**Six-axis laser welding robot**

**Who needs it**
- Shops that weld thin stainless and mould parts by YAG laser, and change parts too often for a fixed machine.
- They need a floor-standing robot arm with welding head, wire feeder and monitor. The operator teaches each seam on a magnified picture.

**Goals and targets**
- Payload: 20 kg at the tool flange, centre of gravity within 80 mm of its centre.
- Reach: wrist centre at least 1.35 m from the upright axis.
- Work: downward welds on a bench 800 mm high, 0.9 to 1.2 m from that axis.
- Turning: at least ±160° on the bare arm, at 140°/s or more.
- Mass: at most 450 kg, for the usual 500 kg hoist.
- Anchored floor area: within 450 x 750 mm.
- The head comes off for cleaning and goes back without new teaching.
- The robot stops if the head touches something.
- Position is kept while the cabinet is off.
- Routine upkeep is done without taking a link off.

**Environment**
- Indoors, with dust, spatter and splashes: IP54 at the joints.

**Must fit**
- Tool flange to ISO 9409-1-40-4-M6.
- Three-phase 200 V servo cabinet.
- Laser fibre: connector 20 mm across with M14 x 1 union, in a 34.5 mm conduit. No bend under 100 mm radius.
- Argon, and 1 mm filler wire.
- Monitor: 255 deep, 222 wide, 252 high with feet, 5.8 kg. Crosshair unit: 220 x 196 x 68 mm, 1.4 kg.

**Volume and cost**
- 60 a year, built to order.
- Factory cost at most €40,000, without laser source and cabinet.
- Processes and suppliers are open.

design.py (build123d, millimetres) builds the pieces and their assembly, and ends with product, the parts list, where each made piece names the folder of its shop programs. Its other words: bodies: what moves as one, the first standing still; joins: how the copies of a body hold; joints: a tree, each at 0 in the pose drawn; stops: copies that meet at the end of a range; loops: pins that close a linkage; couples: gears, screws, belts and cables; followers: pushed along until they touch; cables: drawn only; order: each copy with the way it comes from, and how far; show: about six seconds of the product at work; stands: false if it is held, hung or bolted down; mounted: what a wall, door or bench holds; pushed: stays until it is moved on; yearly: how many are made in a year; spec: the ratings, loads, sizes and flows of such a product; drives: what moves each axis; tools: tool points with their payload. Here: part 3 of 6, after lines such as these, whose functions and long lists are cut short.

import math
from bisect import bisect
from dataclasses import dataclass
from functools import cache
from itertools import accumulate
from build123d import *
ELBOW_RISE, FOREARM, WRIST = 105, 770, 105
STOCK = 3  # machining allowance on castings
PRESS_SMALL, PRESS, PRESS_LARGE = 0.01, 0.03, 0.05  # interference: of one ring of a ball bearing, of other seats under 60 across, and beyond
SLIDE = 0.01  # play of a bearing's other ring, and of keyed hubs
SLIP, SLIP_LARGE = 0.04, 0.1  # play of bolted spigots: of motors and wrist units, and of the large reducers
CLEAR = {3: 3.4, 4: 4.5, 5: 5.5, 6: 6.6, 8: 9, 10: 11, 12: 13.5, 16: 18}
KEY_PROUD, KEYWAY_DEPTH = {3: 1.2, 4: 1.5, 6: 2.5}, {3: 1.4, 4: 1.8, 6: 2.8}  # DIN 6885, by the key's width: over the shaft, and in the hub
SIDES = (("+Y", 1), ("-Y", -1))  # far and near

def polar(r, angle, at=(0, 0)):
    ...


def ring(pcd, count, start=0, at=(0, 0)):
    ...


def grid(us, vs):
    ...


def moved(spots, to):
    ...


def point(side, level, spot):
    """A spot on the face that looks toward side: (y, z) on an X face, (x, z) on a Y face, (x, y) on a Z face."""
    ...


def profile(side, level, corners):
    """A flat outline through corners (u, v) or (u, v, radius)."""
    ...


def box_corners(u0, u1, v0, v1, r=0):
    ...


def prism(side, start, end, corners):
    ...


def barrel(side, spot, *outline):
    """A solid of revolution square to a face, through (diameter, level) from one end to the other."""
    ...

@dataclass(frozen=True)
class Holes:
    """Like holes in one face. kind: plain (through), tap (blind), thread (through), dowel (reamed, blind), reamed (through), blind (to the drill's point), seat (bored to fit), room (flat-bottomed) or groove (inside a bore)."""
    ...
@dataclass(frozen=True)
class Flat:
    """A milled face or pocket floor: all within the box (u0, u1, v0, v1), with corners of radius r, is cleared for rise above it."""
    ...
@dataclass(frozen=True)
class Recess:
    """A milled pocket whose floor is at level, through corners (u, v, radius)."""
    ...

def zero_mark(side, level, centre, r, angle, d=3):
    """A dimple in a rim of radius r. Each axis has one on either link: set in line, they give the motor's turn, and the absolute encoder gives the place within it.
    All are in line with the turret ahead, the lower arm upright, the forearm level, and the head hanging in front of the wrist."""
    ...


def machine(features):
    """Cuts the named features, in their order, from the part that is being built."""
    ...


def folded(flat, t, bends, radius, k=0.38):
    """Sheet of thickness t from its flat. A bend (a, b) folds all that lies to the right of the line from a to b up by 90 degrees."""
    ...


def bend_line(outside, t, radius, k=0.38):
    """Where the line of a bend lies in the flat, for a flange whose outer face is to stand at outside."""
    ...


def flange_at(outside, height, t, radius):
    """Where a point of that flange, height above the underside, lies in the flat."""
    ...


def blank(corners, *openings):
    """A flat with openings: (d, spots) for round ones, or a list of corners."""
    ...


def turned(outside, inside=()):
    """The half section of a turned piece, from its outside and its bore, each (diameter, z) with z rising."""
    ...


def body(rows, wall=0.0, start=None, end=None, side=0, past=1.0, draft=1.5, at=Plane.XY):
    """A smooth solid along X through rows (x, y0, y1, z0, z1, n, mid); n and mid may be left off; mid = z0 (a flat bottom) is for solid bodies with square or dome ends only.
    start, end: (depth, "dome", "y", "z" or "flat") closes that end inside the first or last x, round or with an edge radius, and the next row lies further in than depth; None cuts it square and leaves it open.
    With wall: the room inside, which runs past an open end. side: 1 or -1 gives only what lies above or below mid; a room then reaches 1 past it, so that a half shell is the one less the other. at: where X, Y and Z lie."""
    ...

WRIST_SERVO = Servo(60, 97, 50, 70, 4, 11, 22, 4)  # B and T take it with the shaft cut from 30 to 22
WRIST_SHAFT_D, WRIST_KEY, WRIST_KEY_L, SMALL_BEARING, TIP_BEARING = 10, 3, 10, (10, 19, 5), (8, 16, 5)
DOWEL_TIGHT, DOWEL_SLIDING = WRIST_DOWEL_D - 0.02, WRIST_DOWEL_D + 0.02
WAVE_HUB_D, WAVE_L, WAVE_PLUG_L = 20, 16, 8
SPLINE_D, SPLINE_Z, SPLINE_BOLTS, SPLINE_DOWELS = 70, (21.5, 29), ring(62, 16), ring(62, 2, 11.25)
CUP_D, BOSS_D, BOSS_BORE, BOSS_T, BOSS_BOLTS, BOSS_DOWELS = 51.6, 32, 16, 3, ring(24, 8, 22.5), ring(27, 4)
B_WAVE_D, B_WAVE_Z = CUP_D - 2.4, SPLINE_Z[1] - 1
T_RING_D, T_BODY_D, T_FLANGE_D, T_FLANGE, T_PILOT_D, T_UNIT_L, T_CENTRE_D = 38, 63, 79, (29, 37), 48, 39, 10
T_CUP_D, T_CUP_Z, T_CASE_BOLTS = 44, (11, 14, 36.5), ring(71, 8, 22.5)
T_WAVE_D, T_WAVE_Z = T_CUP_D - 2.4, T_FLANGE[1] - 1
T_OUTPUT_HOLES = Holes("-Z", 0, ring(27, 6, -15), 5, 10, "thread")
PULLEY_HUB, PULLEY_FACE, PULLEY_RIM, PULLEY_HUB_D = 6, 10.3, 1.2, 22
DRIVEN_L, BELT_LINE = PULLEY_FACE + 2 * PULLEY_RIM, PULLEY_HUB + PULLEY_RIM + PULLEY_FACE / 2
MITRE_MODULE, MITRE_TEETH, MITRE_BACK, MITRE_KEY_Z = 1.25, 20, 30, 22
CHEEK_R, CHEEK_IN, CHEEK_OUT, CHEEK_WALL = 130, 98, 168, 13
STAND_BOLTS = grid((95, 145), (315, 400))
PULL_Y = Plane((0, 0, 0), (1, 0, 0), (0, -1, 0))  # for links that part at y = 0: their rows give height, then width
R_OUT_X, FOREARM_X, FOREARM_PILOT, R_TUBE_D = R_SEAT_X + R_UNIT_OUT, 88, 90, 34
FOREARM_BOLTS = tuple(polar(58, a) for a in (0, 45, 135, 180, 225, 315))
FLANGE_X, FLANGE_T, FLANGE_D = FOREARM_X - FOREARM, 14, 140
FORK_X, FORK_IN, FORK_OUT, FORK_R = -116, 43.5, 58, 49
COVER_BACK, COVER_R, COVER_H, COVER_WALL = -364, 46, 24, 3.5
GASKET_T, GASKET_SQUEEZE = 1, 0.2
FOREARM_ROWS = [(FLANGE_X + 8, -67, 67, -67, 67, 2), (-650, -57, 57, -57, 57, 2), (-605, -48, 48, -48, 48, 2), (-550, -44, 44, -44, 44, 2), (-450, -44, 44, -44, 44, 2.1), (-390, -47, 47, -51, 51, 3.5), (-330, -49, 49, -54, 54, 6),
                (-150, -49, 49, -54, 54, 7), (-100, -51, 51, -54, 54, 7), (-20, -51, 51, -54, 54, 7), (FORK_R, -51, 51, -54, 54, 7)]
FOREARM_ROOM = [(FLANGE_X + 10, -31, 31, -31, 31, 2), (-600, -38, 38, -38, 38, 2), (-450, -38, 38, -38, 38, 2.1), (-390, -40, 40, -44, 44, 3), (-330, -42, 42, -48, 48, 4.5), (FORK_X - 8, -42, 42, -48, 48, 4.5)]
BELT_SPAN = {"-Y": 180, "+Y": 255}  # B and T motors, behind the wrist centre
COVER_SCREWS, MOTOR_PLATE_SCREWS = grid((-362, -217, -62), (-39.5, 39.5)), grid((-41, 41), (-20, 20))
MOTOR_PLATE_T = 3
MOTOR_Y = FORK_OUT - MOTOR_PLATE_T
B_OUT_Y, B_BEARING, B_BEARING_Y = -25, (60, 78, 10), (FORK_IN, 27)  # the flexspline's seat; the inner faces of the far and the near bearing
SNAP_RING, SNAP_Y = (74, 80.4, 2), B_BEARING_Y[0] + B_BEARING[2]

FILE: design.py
B_FLANGE_D, B_FLANGE_Z, B_FLANGE_T = 82, SPLINE_Z[1] + 2, 5  # of the input cover
B_FLANGE_Y, B_FLANGE_BOLTS, B_FLANGE_DOWELS = B_OUT_Y - B_FLANGE_Z, ring(76, 8, 22.5), ring(76, 2, 90)
PLUG_ROOM, TIE_X, TIE_Z = 51, -360, 7.2  # beside the motors' plugs, and where a tie holds their cables
FOREARM_CUTS = {
    "flange face": Holes("-X", FLANGE_X, ((0, 0),), FLANGE_D + 10, 0, "room", rise=STOCK),
    "pilot": Holes("-X", FLANGE_X, ((0, 0),), FOREARM_PILOT, 8, "seat"),
    "flange bolts": Holes("-X", FLANGE_X, FOREARM_BOLTS, CLEAR[8], FLANGE_T + 1),
    **{f"{name} {side}": feature for side, s in SIDES for name, feature in {
        "cover face": Flat(side, s * FORK_OUT, (COVER_BACK - 105, 75, -60, 60)),
        "cover screws": Holes(side, s * FORK_OUT, COVER_SCREWS, 4, 8, "tap"),
        "plate seat": Flat(side, s * MOTOR_Y, (-BELT_SPAN[side] - 53, -BELT_SPAN[side] + 53, -33, 33), MOTOR_PLATE_T, 6.5),
        "plate screws": Holes(side, s * MOTOR_Y, moved(MOTOR_PLATE_SCREWS, (-BELT_SPAN[side], 0)), 4, 9, "thread"),
        "middle bolt pocket": Flat(side, s * 50, (FLANGE_X + FLANGE_T, FLANGE_X + 70, -13, 13), 22, 6.5),
        "upper bolt pocket": Flat(side, s * 33, (FLANGE_X + FLANGE_T, FLANGE_X + 70, 28, 72), 34, 6.5),
        "lower bolt pocket": Flat(side, s * 33, (FLANGE_X + FLANGE_T, FLANGE_X + 70, -72, -28), 34, 6.5),
    }.items()},
    "reducer room": Holes("-Y", -FORK_OUT, ((0, 0),), B_FLANGE_D + 1, FORK_OUT + B_FLANGE_Y, "room"),
    "reducer seat": Holes("-Y", B_FLANGE_Y, ((0, 0),), SPLINE_D, 1 - B_FLANGE_Y - FORK_IN, "seat"),
    "reducer screws": Holes("-Y", B_FLANGE_Y, B_FLANGE_BOLTS, 3, 9, "tap"),
    "reducer dowels": Holes("-Y", B_FLANGE_Y, B_FLANGE_DOWELS, DOWEL_TIGHT, 5, "dowel"),
    "bearing seat": Holes("+Y", FORK_OUT, ((0, 0),), B_BEARING[1] - PRESS, FORK_OUT - FORK_IN + 1, "seat"),
    "ring groove": Holes("+Y", SNAP_Y + SNAP_RING[2] + 0.1, ((0, 0),), SNAP_RING[1], SNAP_RING[2] + 0.1, "groove"),
    "tie holes": Holes("-Y", -FORK_OUT, grid((TIE_X,), (-TIE_Z, TIE_Z)), 6, 14),
    "zero mark": zero_mark("+Y", -FORK_IN - 4, (0, 0), COVER_R + 1.1, 0),
}


def cover_outline(z, inset, at=Plane.XY):
    with BuildSketch(at.offset(z)) as outline:
        with Locations((COVER_BACK / 2, 0)):
            SlotCenterToCenter(-COVER_BACK, 2 * (COVER_R - inset))
    return outline.sketch.face()


def fork_gap():
    return prism("+Z", -80, 80, box_corners(FORK_X, 90, -FORK_IN, FORK_IN, 8))


@cache
def forearm_outside():
    with BuildPart() as arm:
        add(body(FOREARM_ROWS, end=(FORK_R, "z"), at=PULL_Y))
        add(barrel("+X", (0, 0), (FLANGE_D, FLANGE_X - STOCK), (FLANGE_D, FLANGE_X + FLANGE_T - 3), (FLANGE_D - 10, FLANGE_X + FLANGE_T)))
        for _, s in SIDES:  # rims for the covers
            loft([cover_outline(s * 20, -1.8, PULL_Y), cover_outline(s * (FORK_OUT + STOCK), -0.8, PULL_Y)], ruled=True)
        add(fork_gap(), mode=Mode.SUBTRACT)
    return arm.part


@cache
def forearm_room(prints=0):
    with BuildPart() as room:
        add(body(FOREARM_ROOM, at=PULL_Y))
        add(barrel("+X", (0, 0), (FOREARM_PILOT - 10, FLANGE_X - STOCK - prints), (FOREARM_PILOT - 10, FLANGE_X + 8), (60, FLANGE_X + 8), (60, FLANGE_X + 30)))
        add(prism("+X", -340, -160, box_corners(-PLUG_ROOM, PLUG_ROOM, -13, 13, 3)))
        for side, s in SIDES:  # windows for the motors
            add(prism(side, s * 25, s * (FORK_OUT + STOCK + prints), box_corners(-BELT_SPAN[side] - 34, -BELT_SPAN[side] + 34, -32, 32, 4)))
    return room.part


def make_forearm():
    with BuildPart() as arm:
        add(forearm_outside())
        add(forearm_room(), mode=Mode.SUBTRACT)
        machine(FOREARM_CUTS)
    return arm.part


COVER_CUTS = {
    "joint face": Flat("-Z", 0, (COVER_BACK - 105, 75, -60, 60), rise=2),
    "screws": Holes("+Z", COVER_H, COVER_SCREWS, CLEAR[4], COVER_H, head=(8, 8.5)),
}


@cache
def cover_casting():
    with BuildPart() as cover:
        loft([cover_outline(-2, 0), cover_outline(COVER_H, 1)], ruled=True)
        fillet(cover.faces().sort_by(Axis.Z)[-1].edges(), 7)
        with BuildPart(mode=Mode.SUBTRACT) as room:
            loft([cover_outline(-2, COVER_WALL), cover_outline(COVER_H - COVER_WALL, COVER_WALL + 1)], ruled=True)
            fillet(room.faces().sort_by(Axis.Z)[-1].edges(), 3.5)
            add([barrel("+Z", s, (11.5, -2), (13, COVER_H)) for s in COVER_SCREWS], mode=Mode.SUBTRACT)
    return cover.part


def make_side_cover():
    with BuildPart() as cover:
        add(cover_casting())
        machine(COVER_CUTS)
    return cover.part


def gasket_flat():
    with BuildSketch() as gasket:
        add(cover_outline(0, 0))
        add(cover_outline(0, 4.5), mode=Mode.SUBTRACT)
        with Locations(*COVER_SCREWS):
            Circle(5.5)
            Circle(CLEAR[4] / 2, mode=Mode.SUBTRACT)
    return gasket.sketch.face()


def make_cover_gasket():
    with BuildPart() as gasket:
        extrude(gasket_flat(), GASKET_T, dir=(0, 0, 1))
    return gasket.part


def motor_plate_flat():
    """Its slots let the belt be tightened."""
    slots = [box_corners(u - 4.25, u + 4.25, v - 2.25, v + 2.25, 2.2) for u, v in MOTOR_PLATE_SCREWS]
    return blank(box_corners(-49, 49, -32, 32, 5), (WRIST_SERVO.spigot + 0.4, ((0, 0),)), (CLEAR[4], WRIST_SERVO.bolts), *slots)


def make_motor_plate():
    with BuildPart() as plate:
        extrude(motor_plate_flat(), MOTOR_PLATE_T, dir=(0, 0, 1))
    return plate.part


# ---------------------------------------------------------------- Wrist (its origin is the wrist centre; the flange looks down)
WRIST_R, WRIST_Y, NOSE_D, T_SEAT = 46, 42, 84, 53
T_OUT = T_SEAT + T_FLANGE[1]
GEAR_ROOM_D, GEAR_FLOOR, TRUNNION_SCREWS, T_BEARING = 44, -20, ring(51, 6), (17, 30, 7)
T_PLATE_T, T_PLATE_BORE = 1.5, 26.5  # the reducer's pilot holds this plate under the T bearings
T_PLATE_Z = T_OUT - T_UNIT_L - T_PLATE_T
T_BEARINGS = (MITRE_BACK, T_PLATE_Z - 0.1 - T_BEARING[2])  # their outer rings lie between a shoulder in the wrist and the plate
CUP_ROOM_D, CLAMP_SEAT = 68, 10
WRIST_NIPPLE = ((-10, 0), (12, 0))  # grease nipple and vent plug of the gear room
WRIST_CUTS = {
    **{f"face {side}": Holes(side, s * WRIST_Y, ((0, 0),), 2 * WRIST_R + 8, 0, "room", rise=STOCK) for side, s in SIDES},
    "near bearing seat": Holes("-Y", -WRIST_Y, ((0, 0),), B_BEARING[1] - PRESS, WRIST_Y - B_BEARING_Y[1], "seat"),
    "reducer room": Holes("-Y", -B_BEARING_Y[1], ((0, 0),), CUP_ROOM_D + 4, B_BEARING_Y[1] + B_OUT_Y, "room"),
    "gear room": Holes("+Y", WRIST_Y, ((0, 0),), GEAR_ROOM_D, WRIST_Y - GEAR_FLOOR, "seat"),
    "output seat": Holes("-Y", B_OUT_Y, ((0, 0),), CLAMP_SEAT, GEAR_FLOOR - B_OUT_Y + 0.5, "seat"),
    "output screws": Holes("-Y", B_OUT_Y, BOSS_BOLTS, CLEAR[5], GEAR_FLOOR - B_OUT_Y),
    "output dowels": Holes("-Y", B_OUT_Y, BOSS_DOWELS, DOWEL_TIGHT, GEAR_FLOOR - B_OUT_Y, "reamed"),
    "trunnion screws": Holes("+Y", WRIST_Y, TRUNNION_SCREWS, 3, 8, "tap"),
    "nose face": Holes("-Z", -T_SEAT, ((0, 0),), NOSE_D + 8, 0, "room", rise=STOCK),
    "reducer seat": Holes("-Z", -T_SEAT, ((0, 0),), T_PILOT_D, T_SEAT - T_PLATE_Z, "seat"),
    "bearing seat": Holes("-Z", -T_PLATE_Z, ((0, 0),), T_BEARING[1] + SLIDE, T_PLATE_Z - MITRE_BACK, "seat"),
    "gear way": Holes("-Z", -MITRE_BACK, ((0, 0),), 27.5, 15),
    "reducer screws": Holes("-Z", -T_SEAT, T_CASE_BOLTS, 4, 9, "tap"),
    "nipple face": Holes("-X", 2 - WRIST_R, WRIST_NIPPLE, 16, 0, "room", rise=STOCK),
    "nipple": Holes("-X", 2 - WRIST_R, WRIST_NIPPLE, 6, WRIST_R - 1.5 - GEAR_ROOM_D / 2, "thread"),
    "zero mark": zero_mark("+Y", 4 - WRIST_Y, (0, 0), WRIST_R - 1.3, 0),
}


@cache
def wrist_casting():
    with BuildPart() as wrist:
        add(barrel("+Y", (0, 0), (2 * WRIST_R - 3, -WRIST_Y - STOCK), (2 * WRIST_R, 0), (2 * WRIST_R - 3, WRIST_Y + STOCK)))
        add(barrel("+Z", (0, 0), (NOSE_D - 1, -T_SEAT - STOCK), (NOSE_D - 1, -T_SEAT + 13), (NOSE_D - 8, -T_SEAT + 21), (NOSE_D - 10, 0)))
        add(barrel("+Y", (0, 0), (CUP_ROOM_D + 2, -WRIST_Y - STOCK), (CUP_ROOM_D, B_OUT_Y - 2 * STOCK), (CUP_ROOM_D - 2, B_OUT_Y - STOCK - 1), (CUP_ROOM_D - 6, B_OUT_Y - STOCK)), mode=Mode.SUBTRACT)
    return wrist.part


def make_wrist_body():
    with BuildPart() as wrist:
        add(wrist_casting())
        machine(WRIST_CUTS)
    return wrist.part


# Trunnion and shafts, with z from the wrist centre. Each ball bearing is pressed on one ring and slides on the other.
# The gear room and the T reducer share their grease, between lip seals on the cross shaft and on the tool flange
CROSS_SEAT, JOURNAL, HUB_SEAT = SMALL_BEARING[1] + SLIDE, WRIST_SHAFT_D + PRESS_SMALL, WRIST_SHAFT_D - SLIDE
TRUNNION_PILOT, B_JOURNAL, T_JOURNAL = GEAR_ROOM_D - SLIDE, B_BEARING[0] - SLIDE, T_BEARING[0] + PRESS_SMALL
CROSS_SEAL, NOSE_SEAL, B_SEAL = (12, 22, 5), (50, 60, 7), (WRIST_SHAFT_D, 17, 3)
CROSS_BEARING_Y, TRUNNION_END, B_SHIM_D, B_SHIM_T = FORK_OUT - 7, FORK_OUT + 4, 66, B_BEARING_Y[0] - WRIST_Y
CROSS_SHOULDER = CROSS_BEARING_Y + SMALL_BEARING[2]
TRUNNION = ([(GEAR_ROOM_D - 1, MITRE_BACK), (TRUNNION_PILOT, MITRE_BACK + 0.5), (TRUNNION_PILOT, WRIST_Y), (B_BEARING[0] - 1, WRIST_Y), (B_JOURNAL, WRIST_Y + 0.5), (B_JOURNAL, SNAP_Y + 0.5), (64, SNAP_Y + 0.5), (64, FORK_OUT),
             (30, FORK_OUT), (30, TRUNNION_END - 0.5), (29, TRUNNION_END)],
            [(19.6, MITRE_BACK), (CROSS_SEAT, MITRE_BACK + 0.3), (CROSS_SEAT, MITRE_BACK + 5), (16.5, MITRE_BACK + 5), (16.5, CROSS_BEARING_Y), (CROSS_SEAT, CROSS_BEARING_Y), (CROSS_SEAT, CROSS_SHOULDER), (20, CROSS_SHOULDER + 0.5),
             (CROSS_SEAL[1], CROSS_SHOULDER + 0.5), (CROSS_SEAL[1], TRUNNION_END - 0.5), (CROSS_SEAL[1] + 0.6, TRUNNION_END)])
TRUNNION_HOLES = {"screws": Holes("+Z", FORK_OUT, TRUNNION_SCREWS, CLEAR[3], FORK_OUT - WRIST_Y, head=(6, 6))}
PULLEY_Y = FORK_OUT + 0.5
DRIVEN_Y, WAVE_Z = PULLEY_Y + PULLEY_HUB, T_OUT - T_WAVE_Z
PULLEY_KEY_Z, CROSS_END = DRIVEN_Y + DRIVEN_L / 2, DRIVEN_Y + DRIVEN_L
GEAR_END = [(WRIST_SHAFT_D - 1, 10), (HUB_SEAT, 10.5), (HUB_SEAT, MITRE_BACK)]
CROSS_SHAFT = ([*GEAR_END, (JOURNAL, MITRE_BACK), (JOURNAL, CROSS_SHOULDER), (CROSS_SEAL[0], CROSS_SHOULDER), (CROSS_SEAL[0], DRIVEN_Y - 1), (CROSS_SEAL[0] - 0.8, DRIVEN_Y),
                (HUB_SEAT, DRIVEN_Y), (HUB_SEAT, CROSS_END - 0.5), (WRIST_SHAFT_D - 1, CROSS_END)],)
T_COLLAR = (MITRE_BACK + T_BEARING[2], T_BEARINGS[1])
T_SHAFT = ([*GEAR_END, (T_BEARING[0] - 0.6, MITRE_BACK), (T_JOURNAL, MITRE_BACK + 0.5), (T_JOURNAL, T_COLLAR[0]), (20, T_COLLAR[0]), (20, T_COLLAR[1]), (T_JOURNAL, T_COLLAR[1]), (T_JOURNAL, T_PLATE_Z), (16, T_PLATE_Z + 1),
            (16, WAVE_Z), (HUB_SEAT, WAVE_Z), (HUB_SEAT, WAVE_Z + WAVE_L - 0.5), (WRIST_SHAFT_D - 1, WAVE_Z + WAVE_L)],)
key_seat = lambda z: Flat("+X", WRIST_SHAFT_D / 2 + KEY_PROUD[WRIST_KEY] - WRIST_KEY, (-WRIST_KEY / 2, WRIST_KEY / 2, z - WRIST_KEY_L / 2, z + WRIST_KEY_L / 2), 2, 1.4)
T_KEY_Z = WAVE_Z + WAVE_L / 2
T_SHAFT_CUTS = {"gear key": key_seat(MITRE_KEY_Z), "wave generator key": key_seat(T_KEY_Z)}
CROSS_SHAFT_CUTS = {"gear key": key_seat(MITRE_KEY_Z), "pulley key": key_seat(PULLEY_KEY_Z)}
NOSE_END, NOSE_SEAT = WRIST - 3, T_OUT - T_FLANGE[0]
NOSE_SEAL_Z = NOSE_END - 1
WRIST_NOSE = ([(NOSE_D, T_SEAT + 0.5), (NOSE_D, NOSE_END - 5), (NOSE_D - 10, NOSE_END)],
              [(T_FLANGE_D + 0.2, T_SEAT + 0.5), (T_FLANGE_D + 0.2, NOSE_SEAT), (T_BODY_D + 1, NOSE_SEAT), (T_BODY_D, NOSE_SEAT + 0.5), (T_BODY_D, T_OUT + 1), (NOSE_SEAL[1], T_OUT + 3), (NOSE_SEAL[1], NOSE_SEAL_Z), (54, NOSE_SEAL_Z), (54, NOSE_END)])
WRIST_NOSE_HOLES = {"screws": Holes("+Z", NOSE_END, T_CASE_BOLTS, CLEAR[4], NOSE_END - NOSE_SEAT, head=(7.5, 6.5)), "zero mark": zero_mark("+Z", NOSE_END - 10, (0, 0), NOSE_D / 2, 22.5, 2)}
# Tool flange ISO 9409-1-40-4-M6. Its screws have small heads, which pass between the M6 holes and lie under the floor of the recess
TOOL_SPIGOT, TOOL_RECESS, TOOL_FLOOR, TOOL_PILOT = NOSE_SEAL[0], 25, WRIST - 6, T_CENTRE_D - SLIDE
FLANGE_SCREW_HEAD, FLANGE_SCREW_L, TOOL_SCREWS = 7, 12, tuple((x, -y) for x, y in T_OUTPUT_HOLES.spots)
TOOL_FLANGE = ([(T_CENTRE_D - 1, T_OUT - 3), (TOOL_PILOT, T_OUT - 2.5), (TOOL_PILOT, T_OUT), (TOOL_SPIGOT - 2, T_OUT), (TOOL_SPIGOT, T_OUT + 2.5), (TOOL_SPIGOT, WRIST - 0.5), (TOOL_SPIGOT - 1, WRIST)],
               [(0, T_OUT - 3), (0, TOOL_FLOOR), (TOOL_RECESS, TOOL_FLOOR), (TOOL_RECESS, WRIST - 0.3), (TOOL_RECESS + 0.6, WRIST)])
TOOL_BOLTS, TOOL_PIN = ring(40, 4), (polar(20, 45),)
TOOL_FLANGE_HOLES = {
    "screw heads": Holes("+Z", WRIST, TOOL_SCREWS, FLANGE_SCREW_HEAD + 0.2, WRIST - TOOL_FLOOR + 5, "room"),
    "output screws": Holes("+Z", TOOL_FLOOR - 5, TOOL_SCREWS, 5.2, TOOL_FLOOR - 5 - T_OUT),
    "tool bolts": Holes("+Z", WRIST, TOOL_BOLTS, 6, 10, "tap"),
    "tool pin": Holes("+Z", WRIST, TOOL_PIN, 6, 7, "dowel"),
    "zero mark": zero_mark("+Z", WRIST - 1.7, (0, 0), TOOL_SPIGOT / 2, 22.5, 2),
}

# B drive, in the frame of its component set. Screws from the gear room draw the flexspline between the wrist and a clamp ring, whose spigot centres it; four dowels take the torque.
# Journal, circular spline and input cover are one cartridge in the near cheek, screwed together, with the cover dowelled to the spline and to the forearm
CLAMP_TOP, CLAMP_SPIGOT, CLAMP_PILOT = BOSS_T + 8, BOSS_BORE - SLIDE, CLAMP_SEAT - SLIDE
JOURNAL_BORE, JOURNAL_PILOT, B_PILOT = 54, SPLINE_D - SLIDE, SPLINE_D - SLIP
TIP_Z, TIP_SEAT, TIP_JOURNAL = CLAMP_TOP - TIP_BEARING[2], TIP_BEARING[1] + SLIDE, TIP_BEARING[0] + PRESS_SMALL / 2
B_CLAMP_RING = ([(CLAMP_SEAT - 1, -4), (CLAMP_PILOT, -3.5), (CLAMP_PILOT, 0.3), (BOSS_BORE - 0.6, 0.3), (CLAMP_SPIGOT, 0.6), (CLAMP_SPIGOT, BOSS_T), (BOSS_D - 1, BOSS_T), (BOSS_D, BOSS_T + 0.5), (BOSS_D, CLAMP_TOP)],
                [(0, -4), (0, TIP_Z - 1), (14, TIP_Z - 1), (14, TIP_Z), (TIP_SEAT, TIP_Z), (TIP_SEAT, CLAMP_TOP - 0.3), (TIP_BEARING[1] + 0.6, CLAMP_TOP)])
B_CLAMP_HOLES = {"screws": Holes("+Z", CLAMP_TOP, BOSS_BOLTS, 5, CLAMP_TOP - BOSS_T, "thread")}
NEAR_Z = B_BEARING_Y[1] + B_OUT_Y
NEAR_SHOULDER = NEAR_Z + B_BEARING[2]
B_JOURNAL_RING = ([(B_BEARING[0] - 1, NEAR_Z), (B_JOURNAL, NEAR_Z + 0.5), (B_JOURNAL, NEAR_SHOULDER), (65, NEAR_SHOULDER), (65, NEAR_SHOULDER + 0.5), (SPLINE_D - 1, NEAR_SHOULDER + 0.5), (JOURNAL_PILOT, NEAR_SHOULDER + 1), (JOURNAL_PILOT, SPLINE_Z[0])],
                  [(JOURNAL_BORE + 1, NEAR_Z), (JOURNAL_BORE, NEAR_Z + 0.5), (JOURNAL_BORE, SPLINE_Z[0])])
B_JOURNAL_HOLES = {"screws": Holes("+Z", SPLINE_Z[0], SPLINE_BOLTS, 3, 6.3, "tap")}
B_BACK_Z, B_COVER_TOP, B_PULLEY_Z = SPLINE_Z[1] + 0.5, B_FLANGE_Z + B_FLANGE_T, DRIVEN_Y + B_OUT_Y
B_INPUT_COVER = ([(SPLINE_D - 1, SPLINE_Z[1]), (B_PILOT, SPLINE_Z[1] + 0.5), (B_PILOT, B_FLANGE_Z), (B_FLANGE_D, B_FLANGE_Z), (B_FLANGE_D, B_COVER_TOP), (26, B_COVER_TOP), (26, B_PULLEY_Z - 1), (25, B_PULLEY_Z - 0.5)],
                 [(JOURNAL_BORE, SPLINE_Z[1]), (JOURNAL_BORE, B_BACK_Z), (19.6, B_BACK_Z), (CROSS_SEAT, B_BACK_Z + 0.3), (CROSS_SEAT, B_BACK_Z + SMALL_BEARING[2]), (B_SEAL[1], B_BACK_Z + SMALL_BEARING[2]),
                  (B_SEAL[1], B_PULLEY_Z - 0.8), (B_SEAL[1] + 0.6, B_PULLEY_Z - 0.5)])
B_COVER_HOLES = {
    "spline screws": Holes("+Z", B_COVER_TOP, SPLINE_BOLTS, CLEAR[3], B_COVER_TOP - SPLINE_Z[1]),
    "flange screws": Holes("+Z", B_COVER_TOP, B_FLANGE_BOLTS, CLEAR[3], B_FLANGE_T),
    "spline dowels": Holes("+Z", B_COVER_TOP, SPLINE_DOWELS, DOWEL_TIGHT, B_COVER_TOP - SPLINE_Z[1], "reamed"),
    "flange dowels": Holes("+Z", B_COVER_TOP, B_FLANGE_DOWELS, DOWEL_SLIDING, B_FLANGE_T, "reamed"),
}
B_KEYS_Z = (B_WAVE_Z - WAVE_L / 2, B_PULLEY_Z + DRIVEN_L / 2)
B_SHAFT = ([(TIP_BEARING[0] - 0.6, TIP_Z), (TIP_JOURNAL, TIP_Z + 0.3), (TIP_JOURNAL, CLAMP_TOP), (WRIST_SHAFT_D - 0.6, CLAMP_TOP), (HUB_SEAT, CLAMP_TOP + 0.3), (HUB_SEAT, B_WAVE_Z), (12.5, B_WAVE_Z), (12.5, B_BACK_Z),
            (JOURNAL, B_BACK_Z), (JOURNAL, B_PULLEY_Z), (HUB_SEAT, B_PULLEY_Z), (HUB_SEAT, B_PULLEY_Z + DRIVEN_L - 0.5), (WRIST_SHAFT_D - 1, B_PULLEY_Z + DRIVEN_L)],)
B_SHAFT_CUTS = {"wave generator key": key_seat(B_KEYS_Z[0]), "pulley key": key_seat(B_KEYS_Z[1])}


def make_b_clamp_ring():
    with BuildPart() as clamp:
        revolve(turned(*B_CLAMP_RING), Axis.Z)
        machine(B_CLAMP_HOLES)
    return clamp.part


def make_b_journal():
    with BuildPart() as journal:
        revolve(turned(*B_JOURNAL_RING), Axis.Z)
        machine(B_JOURNAL_HOLES)
    return journal.part


def make_b_input_cover():
    with BuildPart() as cover:
        revolve(turned(*B_INPUT_COVER), Axis.Z)
        machine(B_COVER_HOLES)
    return cover.part


def make_b_shaft():
    with BuildPart() as shaft:
        revolve(turned(*B_SHAFT), Axis.Z)
        machine(B_SHAFT_CUTS)
    return shaft.part


def ring_flat(bore, d):
    with BuildSketch() as washer:
        Circle(d / 2)
        Circle(bore / 2, mode=Mode.SUBTRACT)
    return washer.sketch.face()


def b_shim_flat():
    return ring_flat(B_BEARING[0] + 0.3, B_SHIM_D)


def make_b_shim():
    with BuildPart() as shim:
        extrude(b_shim_flat(), B_SHIM_T, dir=(0, 0, 1))
    return shim.part


def t_bearing_plate_flat():
    return ring_flat(T_PLATE_BORE, T_PILOT_D - 0.4)

def make_t_bearing_plate():
    with BuildPart() as plate:
        extrude(t_bearing_plate_flat(), T_PLATE_T, dir=(0, 0, 1))
    return plate.part


def make_trunnion():
    with BuildPart() as trunnion:
        revolve(turned(*TRUNNION), Axis.Z)
        machine(TRUNNION_HOLES)
    return trunnion.part


def make_cross_shaft():
    with BuildPart() as shaft:
        revolve(turned(*CROSS_SHAFT), Axis.Z)
        machine(CROSS_SHAFT_CUTS)
    return shaft.part


def make_t_shaft():
    with BuildPart() as shaft:
        revolve(turned(*T_SHAFT), Axis.Z)
        machine(T_SHAFT_CUTS)
    return shaft.part


def make_wrist_nose():
    with BuildPart() as nose:
        revolve(turned(*WRIST_NOSE), Axis.Z)
        machine(WRIST_NOSE_HOLES)
    return nose.part


def make_tool_flange():
    with BuildPart() as flange:
        revolve(turned(*TOOL_FLANGE), Axis.Z)
        machine(TOOL_FLANGE_HOLES)
    return flange.part


# ---------------------------------------------------------------- Welding head (z from the tool flange; the beam runs down, HEAD_X ahead of the T axis)
HEAD_X, SENSOR_D, SENSOR_H, NECK_H = 155, 68, 66, 38
NECK_SCREWS, NECK_PILOT, NECK_DOWELS, NECK_DOWEL_SUNK = ring(32, 4, 45), 20, ((polar(24, 45),), ((-20, 0),)), 5.5  # a pilot and a diamond pin at either end keep the tool point
SENSOR_BOLTS = Holes("-Z", -SENSOR_H, TOOL_BOLTS, CLEAR[6], SENSOR_H, head=(11, SENSOR_H - 12))
SENSOR_HOLES = Holes("-Z", -SENSOR_H, NECK_SCREWS, 5, 12, "thread")
BRACKET_TOP, BRACKET_H, BRACKET_Y = -SENSOR_H - NECK_H, 62, 27
BRACKET_LOW = BRACKET_TOP - BRACKET_H
NECK = ([(NECK_PILOT - 1, BRACKET_TOP - 3), (NECK_PILOT - SLIDE, BRACKET_TOP - 2.5), (NECK_PILOT - SLIDE, BRACKET_TOP), (49, BRACKET_TOP), (50, BRACKET_TOP + 0.5), (50, -SENSOR_H - 12), (56, -SENSOR_H - 9), (56, -SENSOR_H),
         (NECK_PILOT - SLIDE, -SENSOR_H), (NECK_PILOT - SLIDE, 2.5 - SENSOR_H), (NECK_PILOT - 1, 3 - SENSOR_H)],)
NECK_HOLES = {"screws": Holes("+Z", -SENSOR_H, NECK_SCREWS, CLEAR[5], NECK_H), "upper dowel": Holes("+Z", -SENSOR_H, NECK_DOWELS[0], 3.98, 6, "dowel"), "lower dowel": Holes("-Z", BRACKET_TOP, NECK_DOWELS[1], 3.98, 6, "dowel")}
BARREL_D, BARREL_TOP, BARREL_END, LENS_D, LENS_EDGE = 44, -5, -196, 30, 4
LENS_BORE = LENS_D + 0.1
NOZZLE_TIP, STAND_OFF = -298, 10  # the focus lies that far below the nozzle
FOCUS_BACK, COLLIMATOR_BACK = 197, 70.7  # from each lens's flat to its focus (f 200, f 75)
FOCUS_LENS_Z, MIRROR_Z, MIRROR_T, COLLIMATOR_Z = NOZZLE_TIP - STAND_OFF + FOCUS_BACK, -52, 2, -24
GUIDE_X, GUIDE_D, GUIDE_SUNK = HEAD_X - 84, 6, 12
EAR_END, EAR_Y = HEAD_X + 37, 11
BRACKET_SIDE = [(-25, BRACKET_Y, 3), (HEAD_X + 14, BRACKET_Y, 16), (HEAD_X + 24, EAR_Y, 8.5), (EAR_END, EAR_Y, 2)]
BRACKET_OUTLINE = [(x, -y, r) for x, y, r in BRACKET_SIDE] + BRACKET_SIDE[::-1]
PLATE_LOW_SCREWS = grid((HEAD_X - 38,), (BRACKET_TOP - 14, BRACKET_LOW + 14))
CLAMP_SCREWS = grid((HEAD_X + 31,), (BRACKET_TOP - 14, BRACKET_LOW + 14))
BRACKET_WINDOW = [(30, BRACKET_LOW + 7, 6.5), (104, BRACKET_LOW + 7, 6.5), (104, BRACKET_TOP - 7, 6.5), (56, BRACKET_TOP - 7, 6.5)]
BRACKET_CUTS = {
    "neck screws": Holes("-Z", BRACKET_LOW, NECK_SCREWS, CLEAR[5], BRACKET_H, head=(10, BRACKET_H - 12)),
    "guide hole": Holes("-Z", BRACKET_LOW, ((GUIDE_X, 0),), GUIDE_D + 0.2, BRACKET_H),
    "barrel seat": Holes("-Z", BRACKET_LOW, ((HEAD_X, 0),), BARREL_D, BRACKET_H, "seat"),
    "neck seat": Holes("+Z", BRACKET_TOP, ((0, 0),), NECK_PILOT, 4, "seat"),
    "neck dowel": Holes("+Z", BRACKET_TOP, NECK_DOWELS[1], 4.02, 5, "dowel"),
    "liner fitting": Holes("+Z", BRACKET_TOP, ((GUIDE_X, 0),), 8, 8, "tap", fine=1),
    **{f"{name} {side}": feature for side, s in SIDES for name, feature in {
        "pocket": Recess(side, s * (BRACKET_Y - 19), BRACKET_WINDOW, 19),
        "plate screws": Holes(side, s * BRACKET_Y, PLATE_LOW_SCREWS, 5, 10, "tap"),
    }.items()},
    "clamp thread": Holes("+Y", EAR_Y, CLAMP_SCREWS, 5, EAR_Y - 1, "thread"),
    "clamp screws": Holes("-Y", -EAR_Y, CLAMP_SCREWS, CLEAR[5], EAR_Y - 1, head=(10, 1), rise=BRACKET_Y - EAR_Y),
    "guide screw": Holes("-Y", 19 - BRACKET_Y, ((GUIDE_X, BRACKET_TOP - 25),), 4, 6, "thread"),
}
CLAMP_SLIT = 2
BARREL_FIT, STOP_D, STOP_H = BARREL_D - SLIP, 60, 6  # its collar stands on the bracket, and the collar's flats lie between the head plates
BARREL = ([(38, BARREL_END), (40, BARREL_END + 1), (40, BARREL_END + 10), (38, BARREL_END + 10), (38, BARREL_END + 12), (BARREL_FIT, BARREL_END + 12), (BARREL_FIT, BRACKET_TOP), (STOP_D, BRACKET_TOP), (STOP_D, BRACKET_TOP + STOP_H),
           (BARREL_FIT, BRACKET_TOP + STOP_H), (BARREL_FIT, BARREL_TOP - 1), (BARREL_D - 2, BARREL_TOP)],
          [(26, BARREL_END), (26, FOCUS_LENS_Z), (LENS_BORE, FOCUS_LENS_Z), (LENS_BORE, BARREL_TOP - 14), (35, BARREL_TOP - 14), (35, BARREL_TOP - 12), (34, BARREL_TOP - 12), (34, BARREL_TOP)])
SLEEVE_BORE, MIRROR_RISE, KEY_Z = 26, MIRROR_T * math.sqrt(2), -88  # a dog point in a slot of the lower sleeve keeps the mirror toward the camera
BARREL_FLATS = {f"flat {side}": Flat(side, s * (BRACKET_Y - 0.05), (-22, 22, BRACKET_TOP - 7, BRACKET_TOP + STOP_H + 7), 3.1, 6.5) for side, s in SIDES}
BARREL_HOLES = {"camera": Holes("-X", -BARREL_D / 2, ((0, MIRROR_Z - 4),), 12, 8.5, "thread", fine=1), "key screw": Holes("+X", BARREL_D / 2, ((0, KEY_Z),), 5, 7.5, "thread")}
LOWER_SLEEVE_CUTS = {"camera": Holes("-X", -LENS_D / 2, ((0, MIRROR_Z - 4),), 10, 4), "key slot": Flat("+X", SLEEVE_BORE / 2 - 0.5, (-1.76, 1.76, KEY_Z - 4, KEY_Z + 4), 2.5, 1.7)}
FIBRE_TIP = 10  # the fibre ends that far below its connector's shoulder
FIBRE_Z = COLLIMATOR_Z + LENS_EDGE + COLLIMATOR_BACK + FIBRE_TIP
# Collimator tube and nozzle collar screw home on the barrel's metal: a wave washer holds the lenses and the mirror, an O-ring the cover glass
WASHER_D, WASHER_BORE, WASHER_T, WASHER_H, WASHER_ROOM = 29.6, 24.7, 0.4, 1.5, 1.2
COLLIMATOR_END = COLLIMATOR_Z + LENS_EDGE + WASHER_ROOM
COLLIMATOR = ([(28.5, COLLIMATOR_END), (29.5, COLLIMATOR_END + 0.5), (29.5, BARREL_TOP - 11), (32, BARREL_TOP - 11), (34, BARREL_TOP - 10), (34, BARREL_TOP - 2), (32, BARREL_TOP - 2), (32, BARREL_TOP), (38, BARREL_TOP), (38, 10), (32, 16), (32, FIBRE_Z - 4), (26, FIBRE_Z)],
              [(25, COLLIMATOR_END), (25, FIBRE_Z - 12), (14, FIBRE_Z - 12), (14, FIBRE_Z)])
GLASS_D, GLASS_T, GLASS_RING, GLASS_RING_ROOM, COLLAR_END, COLLAR_D = 34, 2, 2, 1.6, -230, 84
GLASS_LEDGE = BARREL_END - GLASS_T - GLASS_RING_ROOM
COLLAR = ([(COLLAR_D - 16, COLLAR_END), (COLLAR_D - 8, COLLAR_END + 4), (COLLAR_D - 8, -214), (COLLAR_D, -212), (COLLAR_D, -190), (64, -184), (64, -172), (60, -170)],
          [(30, COLLAR_END), (30, COLLAR_END + 12), (31, COLLAR_END + 12), (31, COLLAR_END + 14), (26, COLLAR_END + 14), (26, GLASS_LEDGE), (GLASS_D + 0.1, GLASS_LEDGE), (GLASS_D + 0.1, BARREL_END - 0.5), (41, BARREL_END - 0.5), (41, BARREL_END + 1.5),
           (40, BARREL_END + 1.5), (40, BARREL_END + 12), (BARREL_D + 0.2, BARREL_END + 12), (BARREL_D + 0.2, -170)])
GAS_PORTS = [Plane(Rot(0, 0, a) * Pos(COLLAR_D / 2, 0, -205) * Rot(0, 90, 0)) for a in range(45, 360, 90)]
COLLAR_HOLES = {f"gas port {k + 1}": Holes(face, 0, ((0, 0),), 5, 8, "thread") for k, face in enumerate(GAS_PORTS)} | {f"gas way {k + 1}": Holes(face, -8, ((0, 0),), 4.2, COLLAR_D / 2 - 20) for k, face in enumerate(GAS_PORTS)}
NOZZLE = ([(14, NOZZLE_TIP), (17, NOZZLE_TIP + 2), (40, COLLAR_END - 8), (44, COLLAR_END - 7), (44, COLLAR_END), (28, COLLAR_END), (28, COLLAR_END + 2), (30, COLLAR_END + 2), (30, COLLAR_END + 9), (28, COLLAR_END + 10)],
          [(8, NOZZLE_TIP), (8, NOZZLE_TIP + 14), (14, NOZZLE_TIP + 14), (14, NOZZLE_TIP + 38), (22, NOZZLE_TIP + 38), (22, COLLAR_END + 10)])
# Frame and conduit knuckle, with x from the beam
HEAD_PLATE_T, KNUCKLE_AT, KNUCKLE_ROOM, CAP_SCREWS = 4, (46, 254), 44, ring(55, 3, 90)
HEAD_PLATE = [(-48, BRACKET_LOW, 4), (20, BRACKET_LOW, 4), (20, 62, 80), (68, 204), (68, 218, 3), (-4, 218, 3), (-24, 130, 80), (-24, BRACKET_TOP + 26, 10), (-48, BRACKET_TOP, 6)]
KNUCKLE_SCREWS = ((14, 207), (56, 207))
KNUCKLE = [(2, 196, 4), (66, 196, 4), (84, 226, 10), (84, 282, 10), (68, 300, 10), (36, 300, 3), (2, 270, 3)]
CONDUIT_FACE = Plane((19, 0, 285), (0, 1, 0), (-30, 0, 34))
KNUCKLE_CUTS = {
    "room": Holes("+Y", BRACKET_Y, (KNUCKLE_AT,), KNUCKLE_ROOM, 2 * BRACKET_Y),
    **{f"{name} {side}": feature for side, s in SIDES for name, feature in {
        "cap screws": Holes(side, s * BRACKET_Y, moved(CAP_SCREWS, KNUCKLE_AT), 3, 7, "tap"),
        "plate screws": Holes(side, s * BRACKET_Y, KNUCKLE_SCREWS, 4, 10, "tap"),
    }.items()},
    "fibre way": Holes("-Z", 196, ((37, 0),), 28, 52),  # this and the gland pass the fibre with its connector on
    "gland": Holes(CONDUIT_FACE, 0, ((0, 0),), 32, 30, "thread", fine=1.5),
    "lamp": Holes("+X", 84, ((0, KNUCKLE_AT[1]),), 16, 19, "thread", fine=1),
}
KNUCKLE_CAP = ([(KNUCKLE_ROOM - 1.2, -3), (KNUCKLE_ROOM - 0.2, -2.5), (KNUCKLE_ROOM - 0.2, 0), (66, 0), (66, 6), (62, 8), (44, 8), (40, 13)], [(0, -3), (0, 10), (28, 10), (30, 13)])
KNUCKLE_CAP_HOLES = {"screws": Holes("+Z", 8, CAP_SCREWS, CLEAR[3], 8, head=(6, 3))}
SPACER_L, SPACER_T, SPACER_SCREWS = 84, 10, grid((5,), (12, 72))
SPACER_AT = Pos(27, 0, 114) * Rot(0, 18.7, 0)
SPACER_HOLES = {f"screws {side}": Holes(side, s * BRACKET_Y, SPACER_SCREWS, 4, 10, "tap") for side, s in SIDES}
ELBOW_OUT, MANIFOLD_T, MANIFOLD_PORTS = 7, 13, (-21, -11, -1, 9)
DISTRIBUTOR_PORTS = (-18, -4)
GUIDE_RUNS, GUIDE_BEND, GUIDE_R, GUIDE_WALL, GUIDE_ASIDE, GUIDE_TIP = (94, 48), 50, 60, 2, -40, 14
GUIDE_TURN = GUIDE_R * math.tan(math.radians(GUIDE_BEND / 2))
GUIDE_KNEE = (0, -GUIDE_RUNS[0] - GUIDE_TURN)
GUIDE_END = polar(GUIDE_RUNS[1] + GUIDE_TURN, GUIDE_BEND - 90, GUIDE_KNEE)
GUIDE_HOLES = {  # the liner is gripped by a fitting on the bracket, and ends inside the guide
    "liner": Holes("+Z", 0, ((0, 0),), 4.1, 9, "blind"),
    "tip": Holes(Plane(point("+Y", 0, GUIDE_END), z_dir=point("+Y", 0, polar(1, GUIDE_BEND - 90))), 0, ((0, 0),), 4, 6, "tap"),
}


def make_collision_sensor():
    with BuildPart() as sensor:
        revolve(turned([(SENSOR_D - 6, -SENSOR_H), (SENSOR_D, 3 - SENSOR_H), (SENSOR_D, -14), (SENSOR_D - 2, -13), (SENSOR_D - 2, -12), (SENSOR_D, -11), (SENSOR_D, -2), (SENSOR_D - 4, 0), (25, 0), (25, 4.5), (24, 5)]), Axis.Z)
        add([barrel("+Z", TOOL_PIN[0], (6, 0), (6, 5), (5, 5.5))])
        machine({"bolts": SENSOR_BOLTS, "screws": SENSOR_HOLES, "pilot": Holes("-Z", -SENSOR_H, ((0, 0),), NECK_PILOT, 4, "room"), "dowel": Holes("-Z", -SENSOR_H, tuple((-y, x) for x, y in NECK_DOWELS[0]), 4.02, 5, "room")})
    return sensor.part


def make_neck():
    with BuildPart() as neck:
        revolve(turned(*NECK), Axis.Z)
        machine(NECK_HOLES)
    return neck.part


def make_head_bracket():
    with BuildPart() as bracket:
        add(prism("+Z", BRACKET_LOW, BRACKET_TOP, BRACKET_OUTLINE))
        machine(BRACKET_CUTS)
        add(prism("+Z", BRACKET_LOW, BRACKET_TOP, box_corners(HEAD_X, EAR_END, -CLAMP_SLIT / 2, CLAMP_SLIT / 2)), mode=Mode.SUBTRACT)
    return bracket.part


def make_lens_barrel():
    with BuildPart() as tube:
        revolve(turned(*BARREL), Axis.Z)
        machine(BARREL_FLATS | BARREL_HOLES)
    return tube.part


def mirror_plane(rise=0):
    """The dichroic mirror's underside, which looks down and back toward the camera."""
    return Plane((0, 0, MIRROR_Z + rise), (0, 1, 0), (1, 0, 1))


def make_lower_sleeve():
    with BuildPart() as sleeve:
        revolve(turned([(LENS_D, FOCUS_LENS_Z + LENS_EDGE), (LENS_D, 0)], [(SLEEVE_BORE, FOCUS_LENS_Z + LENS_EDGE), (SLEEVE_BORE, 0)]), Axis.Z)
        split(bisect_by=mirror_plane(), keep=Keep.BOTTOM)
        machine(LOWER_SLEEVE_CUTS)
    return sleeve.part


def make_upper_sleeve():
    with BuildPart() as sleeve:
        revolve(turned([(LENS_D, FOCUS_LENS_Z), (LENS_D, COLLIMATOR_Z)], [(SLEEVE_BORE, FOCUS_LENS_Z), (SLEEVE_BORE, COLLIMATOR_Z)]), Axis.Z)
        split(bisect_by=mirror_plane(MIRROR_RISE), keep=Keep.TOP)
    return sleeve.part


def make_dichroic_mirror():
    with BuildPart() as glass:
        revolve(turned([(LENS_D - 0.2, FOCUS_LENS_Z), (LENS_D - 0.2, 0)]), Axis.Z)
        split(bisect_by=mirror_plane(), keep=Keep.TOP)
        split(bisect_by=mirror_plane(MIRROR_RISE), keep=Keep.BOTTOM)
    return glass.part


def make_lens(sag):
    """Plano-convex, with a flat rim."""
    with BuildPart() as lens:
        with BuildSketch(Plane.XZ):
            with BuildLine():
                Polyline((0, LENS_EDGE + sag), (0, 0), (LENS_D / 2, 0), (LENS_D / 2, LENS_EDGE), (12, LENS_EDGE))
                TangentArc((0, LENS_EDGE + sag), (12, LENS_EDGE), tangent=(1, 0))
            make_face()
        revolve(axis=Axis.Z)
    return lens.part


def make_wave_washer():
    swing = (WASHER_H - WASHER_T) / 2
    wave = lambda d: Edge.make_spline([(*polar(d / 2, a), swing + swing * math.cos(math.radians(3 * a))) for a in range(0, 360, 10)], periodic=True)
    with BuildPart() as washer:
        extrude(Face.make_surface_from_curves(wave(WASHER_BORE), wave(WASHER_D)), WASHER_T, dir=(0, 0, 1))
    return washer.part


def make_glass_ring():
    with BuildPart() as o_ring:
        Torus((GLASS_D - GLASS_RING) / 2, GLASS_RING / 2)
    return o_ring.part


def make_collimator_tube():
    with BuildPart() as tube:
        revolve(turned(*COLLIMATOR), Axis.Z)
    return tube.part


def make_nozzle_collar():
    with BuildPart() as collar:
        revolve(turned(*COLLAR), Axis.Z)
        machine(COLLAR_HOLES)
    return collar.part


def make_nozzle():
    with BuildPart() as nozzle:
        revolve(turned(*NOZZLE), Axis.Z)
    return nozzle.part


def make_fibre_connector():
    with BuildPart() as plug:
        revolve(turned([(14, -FIBRE_TIP), (14, 0), (20, 0), (20, 14), (15, 16), (15, 30), (9, 40)]), Axis.Z)
    return plug.part


def make_camera():
    with BuildPart() as camera:
        revolve(turned([(12, -6), (12, 0), (20, 0), (20, 22), (18, 23), (18, 56), (8, 62)]), Axis.Z)
    return camera.part


def make_gas_fitting():
    """Swivel push-in elbow M5 for 4 mm tube, which leaves toward -x."""
    with BuildPart() as fitting:
        revolve(turned([(5, -5), (5, 0), (11, 0), (11, 12), (9, 13)]), Axis.Z)
        add(barrel("+X", (0, ELBOW_OUT), (7, -16), (7, -14), (9.5, -14), (9.5, 0)))
        add([barrel("+Z", (0, 0), (2.5, -5), (2.5, ELBOW_OUT + 2)), barrel("+X", (0, ELBOW_OUT), (4, -16), (4, 2.5))], mode=Mode.SUBTRACT)
    return fitting.part


def make_gas_manifold():
    """One inlet at the back, four outlets below; its screw is at the origin."""
    with BuildPart() as block:
        add(prism("+Z", 0, MANIFOLD_T, box_corners(-26, 14, -17, 6, 2)))
        add([barrel("+Y", (x, MANIFOLD_T / 2), (8, -23), (8, -17)) for x in MANIFOLD_PORTS] + [barrel("+X", (-9, MANIFOLD_T / 2), (8, -32), (8, -26))])
        add([barrel("+Y", (x, MANIFOLD_T / 2), (4, -23), (4, -9)) for x in MANIFOLD_PORTS] + [barrel("+X", (-9, MANIFOLD_T / 2), (4.4, -32), (4.4, 12))], mode=Mode.SUBTRACT)
        Hole(CLEAR[4] / 2)
    return block.part


def make_lead_distributor():
    """One socket at the back, two below; its screw is at the origin"""
    with BuildPart() as block:
        add(prism("+Z", 0, MANIFOLD_T, box_corners(-26, 14, -6, 17, 2)))
        add([barrel("+Y", (x, MANIFOLD_T / 2), (10, 17), (10, 23)) for x in DISTRIBUTOR_PORTS] + [barrel("+X", (9, MANIFOLD_T / 2), (12, -32), (12, -26))])
        Hole(CLEAR[4] / 2)
    return block.part


def head_plate_flat():
    spacer = tuple((p.X, p.Z) for p in ((SPACER_AT * Pos(u, 0, v)).position for u, v in SPACER_SCREWS))
    return blank(HEAD_PLATE, (CLEAR[5], moved(PLATE_LOW_SCREWS, (-HEAD_X, 0))), (CLEAR[4], KNUCKLE_SCREWS + spacer))


def make_head_plate():
    with BuildPart() as plate:
        extrude(head_plate_flat(), HEAD_PLATE_T, dir=(0, 0, 1))
    return plate.part


def make_head_spacer():
    with BuildPart() as bar:
        add(prism("+Z", 0, SPACER_L, box_corners(0, SPACER_T, -BRACKET_Y, BRACKET_Y)))
        machine(SPACER_HOLES)
    return bar.part


def make_knuckle():
    with BuildPart() as knuckle:
        add(prism("+Y", -BRACKET_Y, BRACKET_Y, KNUCKLE))
        machine(KNUCKLE_CUTS)
    return knuckle.part


def make_knuckle_cap():
    with BuildPart() as cap:
        revolve(turned(*KNUCKLE_CAP), Axis.Z)
        machine(KNUCKLE_CAP_HOLES)
    return cap.part


def make_conduit_gland(m):
    with BuildPart() as gland:
        revolve(turned([(m, -10), (m, 0), (44, 0), (44, 30), (40, 32), (40, 46)], [(m - 7, -10), (m - 7, 8), (34.5, 8), (34.5, 46)]), Axis.Z)
    return gland.part


def make_emission_lamp():
    with BuildPart() as lamp:
        revolve(turned([(16, -14), (16, 0), (42, 0), (42, 5), (36, 8)], [(0, -14), (0, 5), (18, 5), (18, 8)]), Axis.Z)
    return lamp.part


def make_lamp_lens():
    with BuildPart() as lens:
        revolve(turned([(18, 5), (18, 9), (12, 12)]), Axis.Z)
    return lens.part


def make_wire_guide():
    with BuildPart() as guide:
        with BuildLine(Plane.XZ) as path:
            FilletPolyline((0, 0), GUIDE_KNEE, GUIDE_END, radius=GUIDE_R)
        with BuildSketch():
            Circle(GUIDE_D / 2)
            Circle(GUIDE_D / 2 - GUIDE_WALL, mode=Mode.SUBTRACT)
        sweep(path=path.line)
        machine(GUIDE_HOLES)
    return guide.part


def make_guide_tip():
    with BuildPart() as tip:
        revolve(turned([(4, -5), (4, 0), (GUIDE_D, 0), (GUIDE_D, 5), (2.6, GUIDE_TIP)], [(2, -5), (1.2, -3), (1.2, GUIDE_TIP)]), Axis.Z)
    return tip.part


def make_liner_fitting():
    """Push-in fitting M8 x 1, bored through for a 4 mm tube."""
    with BuildPart() as fitting:
        revolve(turned([(8, -7), (8, 0), (10, 0), (10, 12), (7, 12), (7, 14), (9, 14), (9, 15)]), Axis.Z)
        with BuildSketch():
            RegularPolygon(5.5, 6, major_radius=False)
        extrude(amount=6)
        Hole(2)
    return fitting.part


# ---------------------------------------------------------------- Monitor stand (on the turret, in its frame)
STAND_Y, STAND_T, STAND_WEB_T, STAND_FOOT_T, SHELF_T, SHELF_R = -328, 12, 6, 8, 3, 3
SHELF_X, SHELF_Z, SHELF_FAR = (104, 360), (724, 810), -106
STAND_OUTLINE = [(80, 340, 5), (240, 340, 5), (240, 455, 5), (172, 455, 15), (140, 482, 15), (140, SHELF_Z[0] - 3, 8), (SHELF_X[1], SHELF_Z[0] - 3, 3), (SHELF_X[1], SHELF_Z[1] + 3, 3), (80, SHELF_Z[1] + 3, 3)]
STAND_WEB_X, STAND_WEB_Z, STAND_FOOT = (84, 166), (352, 432), (74, 172, 298, 448)
STAND_WEB_L = -CHEEK_OUT - STAND_FOOT_T - STAND_Y - STAND_T
MONITOR_SIZE, MONITOR_AT, MONITOR_FOOT = (255, 222, 240), (242, -217, SHELF_Z[1]), 12  # deep, wide, high
MONITOR_FEET = Holes("-Z", 0, grid((-95, 85), (-75, 75)), 5, 10, "thread")
UNIT_SIZE, UNIT_AT = (220, 196, 68), (252, -213, SHELF_Z[0] + SHELF_T)
UNIT_FEET = Holes("-Z", 0, grid((-80, 50), (-50, 50)), 4, 8, "thread")
UNIT_PORT = Holes("-X", -UNIT_SIZE[0] / 2, ((0, UNIT_SIZE[2] / 2),), 25, 12, "thread", fine=1.5)
STAND_TIES_Z, STAND_LEAD = (530, 640), (88, STAND_Y + STAND_T + 4.5)  # two ties hold the U motor's cable behind the upright
STAND_TIE = [(80, STAND_Y + STAND_T), (80, STAND_Y), (140, STAND_Y), (140, STAND_Y + STAND_T), (85, STAND_Y + STAND_T + 10, 4.5)]
SHELF_H, SHELF_W = SHELF_Z[1] - SHELF_Z[0], SHELF_FAR - STAND_Y - STAND_T


def stand_plate_flat():
    return blank(STAND_OUTLINE)


def make_stand_plate():
    with BuildPart() as plate:
        extrude(stand_plate_flat(), STAND_T, dir=(0, 0, 1))
    return plate.part


def stand_web_flat():
    return blank(box_corners(*STAND_WEB_X, 0, STAND_WEB_L))


def make_stand_web():
    with BuildPart() as web:
        extrude(stand_web_flat(), STAND_WEB_T, dir=(0, 0, 1))
    return web.part


def stand_foot_flat():
    return blank(box_corners(*STAND_FOOT, 6), (CLEAR[8], STAND_BOLTS))


def make_stand_foot():
    with BuildPart() as foot:
        extrude(stand_foot_flat(), STAND_FOOT_T, dir=(0, 0, 1))
    return foot.part


def channel_bends(u0, u1, half, t, radius):
    """Two bends along x, for flanges whose outer faces stand half to each side."""
    v = bend_line(half, t, radius)
    return [((u1, v), (u0, v)), ((u0, -v), (u1, -v))]


SHELF_BENDS = channel_bends(*SHELF_X, SHELF_H - SHELF_T, SHELF_T, SHELF_R)[:1]


def shelf_flat():
    """The far wall is the base; the monitor stands on its flange."""
    across = lambda reach: flange_at(SHELF_H - SHELF_T, reach, SHELF_T, SHELF_R)
    return blank(box_corners(*SHELF_X, 0, across(SHELF_W)), (CLEAR[5], tuple((x, across(SHELF_FAR - y)) for x, y in moved(MONITOR_FEET.spots, MONITOR_AT))))


def make_shelf():
    with BuildPart() as shelf:
        add(folded(shelf_flat(), SHELF_T, SHELF_BENDS, SHELF_R))
    return shelf.part


def unit_plate_flat():
    """The crosshair unit stands on it; a driver reaches the monitor's screws through it."""
    return blank(box_corners(*SHELF_X, SHELF_FAR - SHELF_W, SHELF_FAR), (12, moved(MONITOR_FEET.spots, MONITOR_AT)), (CLEAR[4], moved(UNIT_FEET.spots, UNIT_AT)))


def make_unit_plate():
    with BuildPart() as plate:
        extrude(unit_plate_flat(), SHELF_T, dir=(0, 0, 1))
    return plate.part


def screen_outline(x, grow):
    return profile("+X", x, box_corners(-88 - grow, 88 + grow, 84 - grow, 222 + grow, 18 - 1.4 * grow))
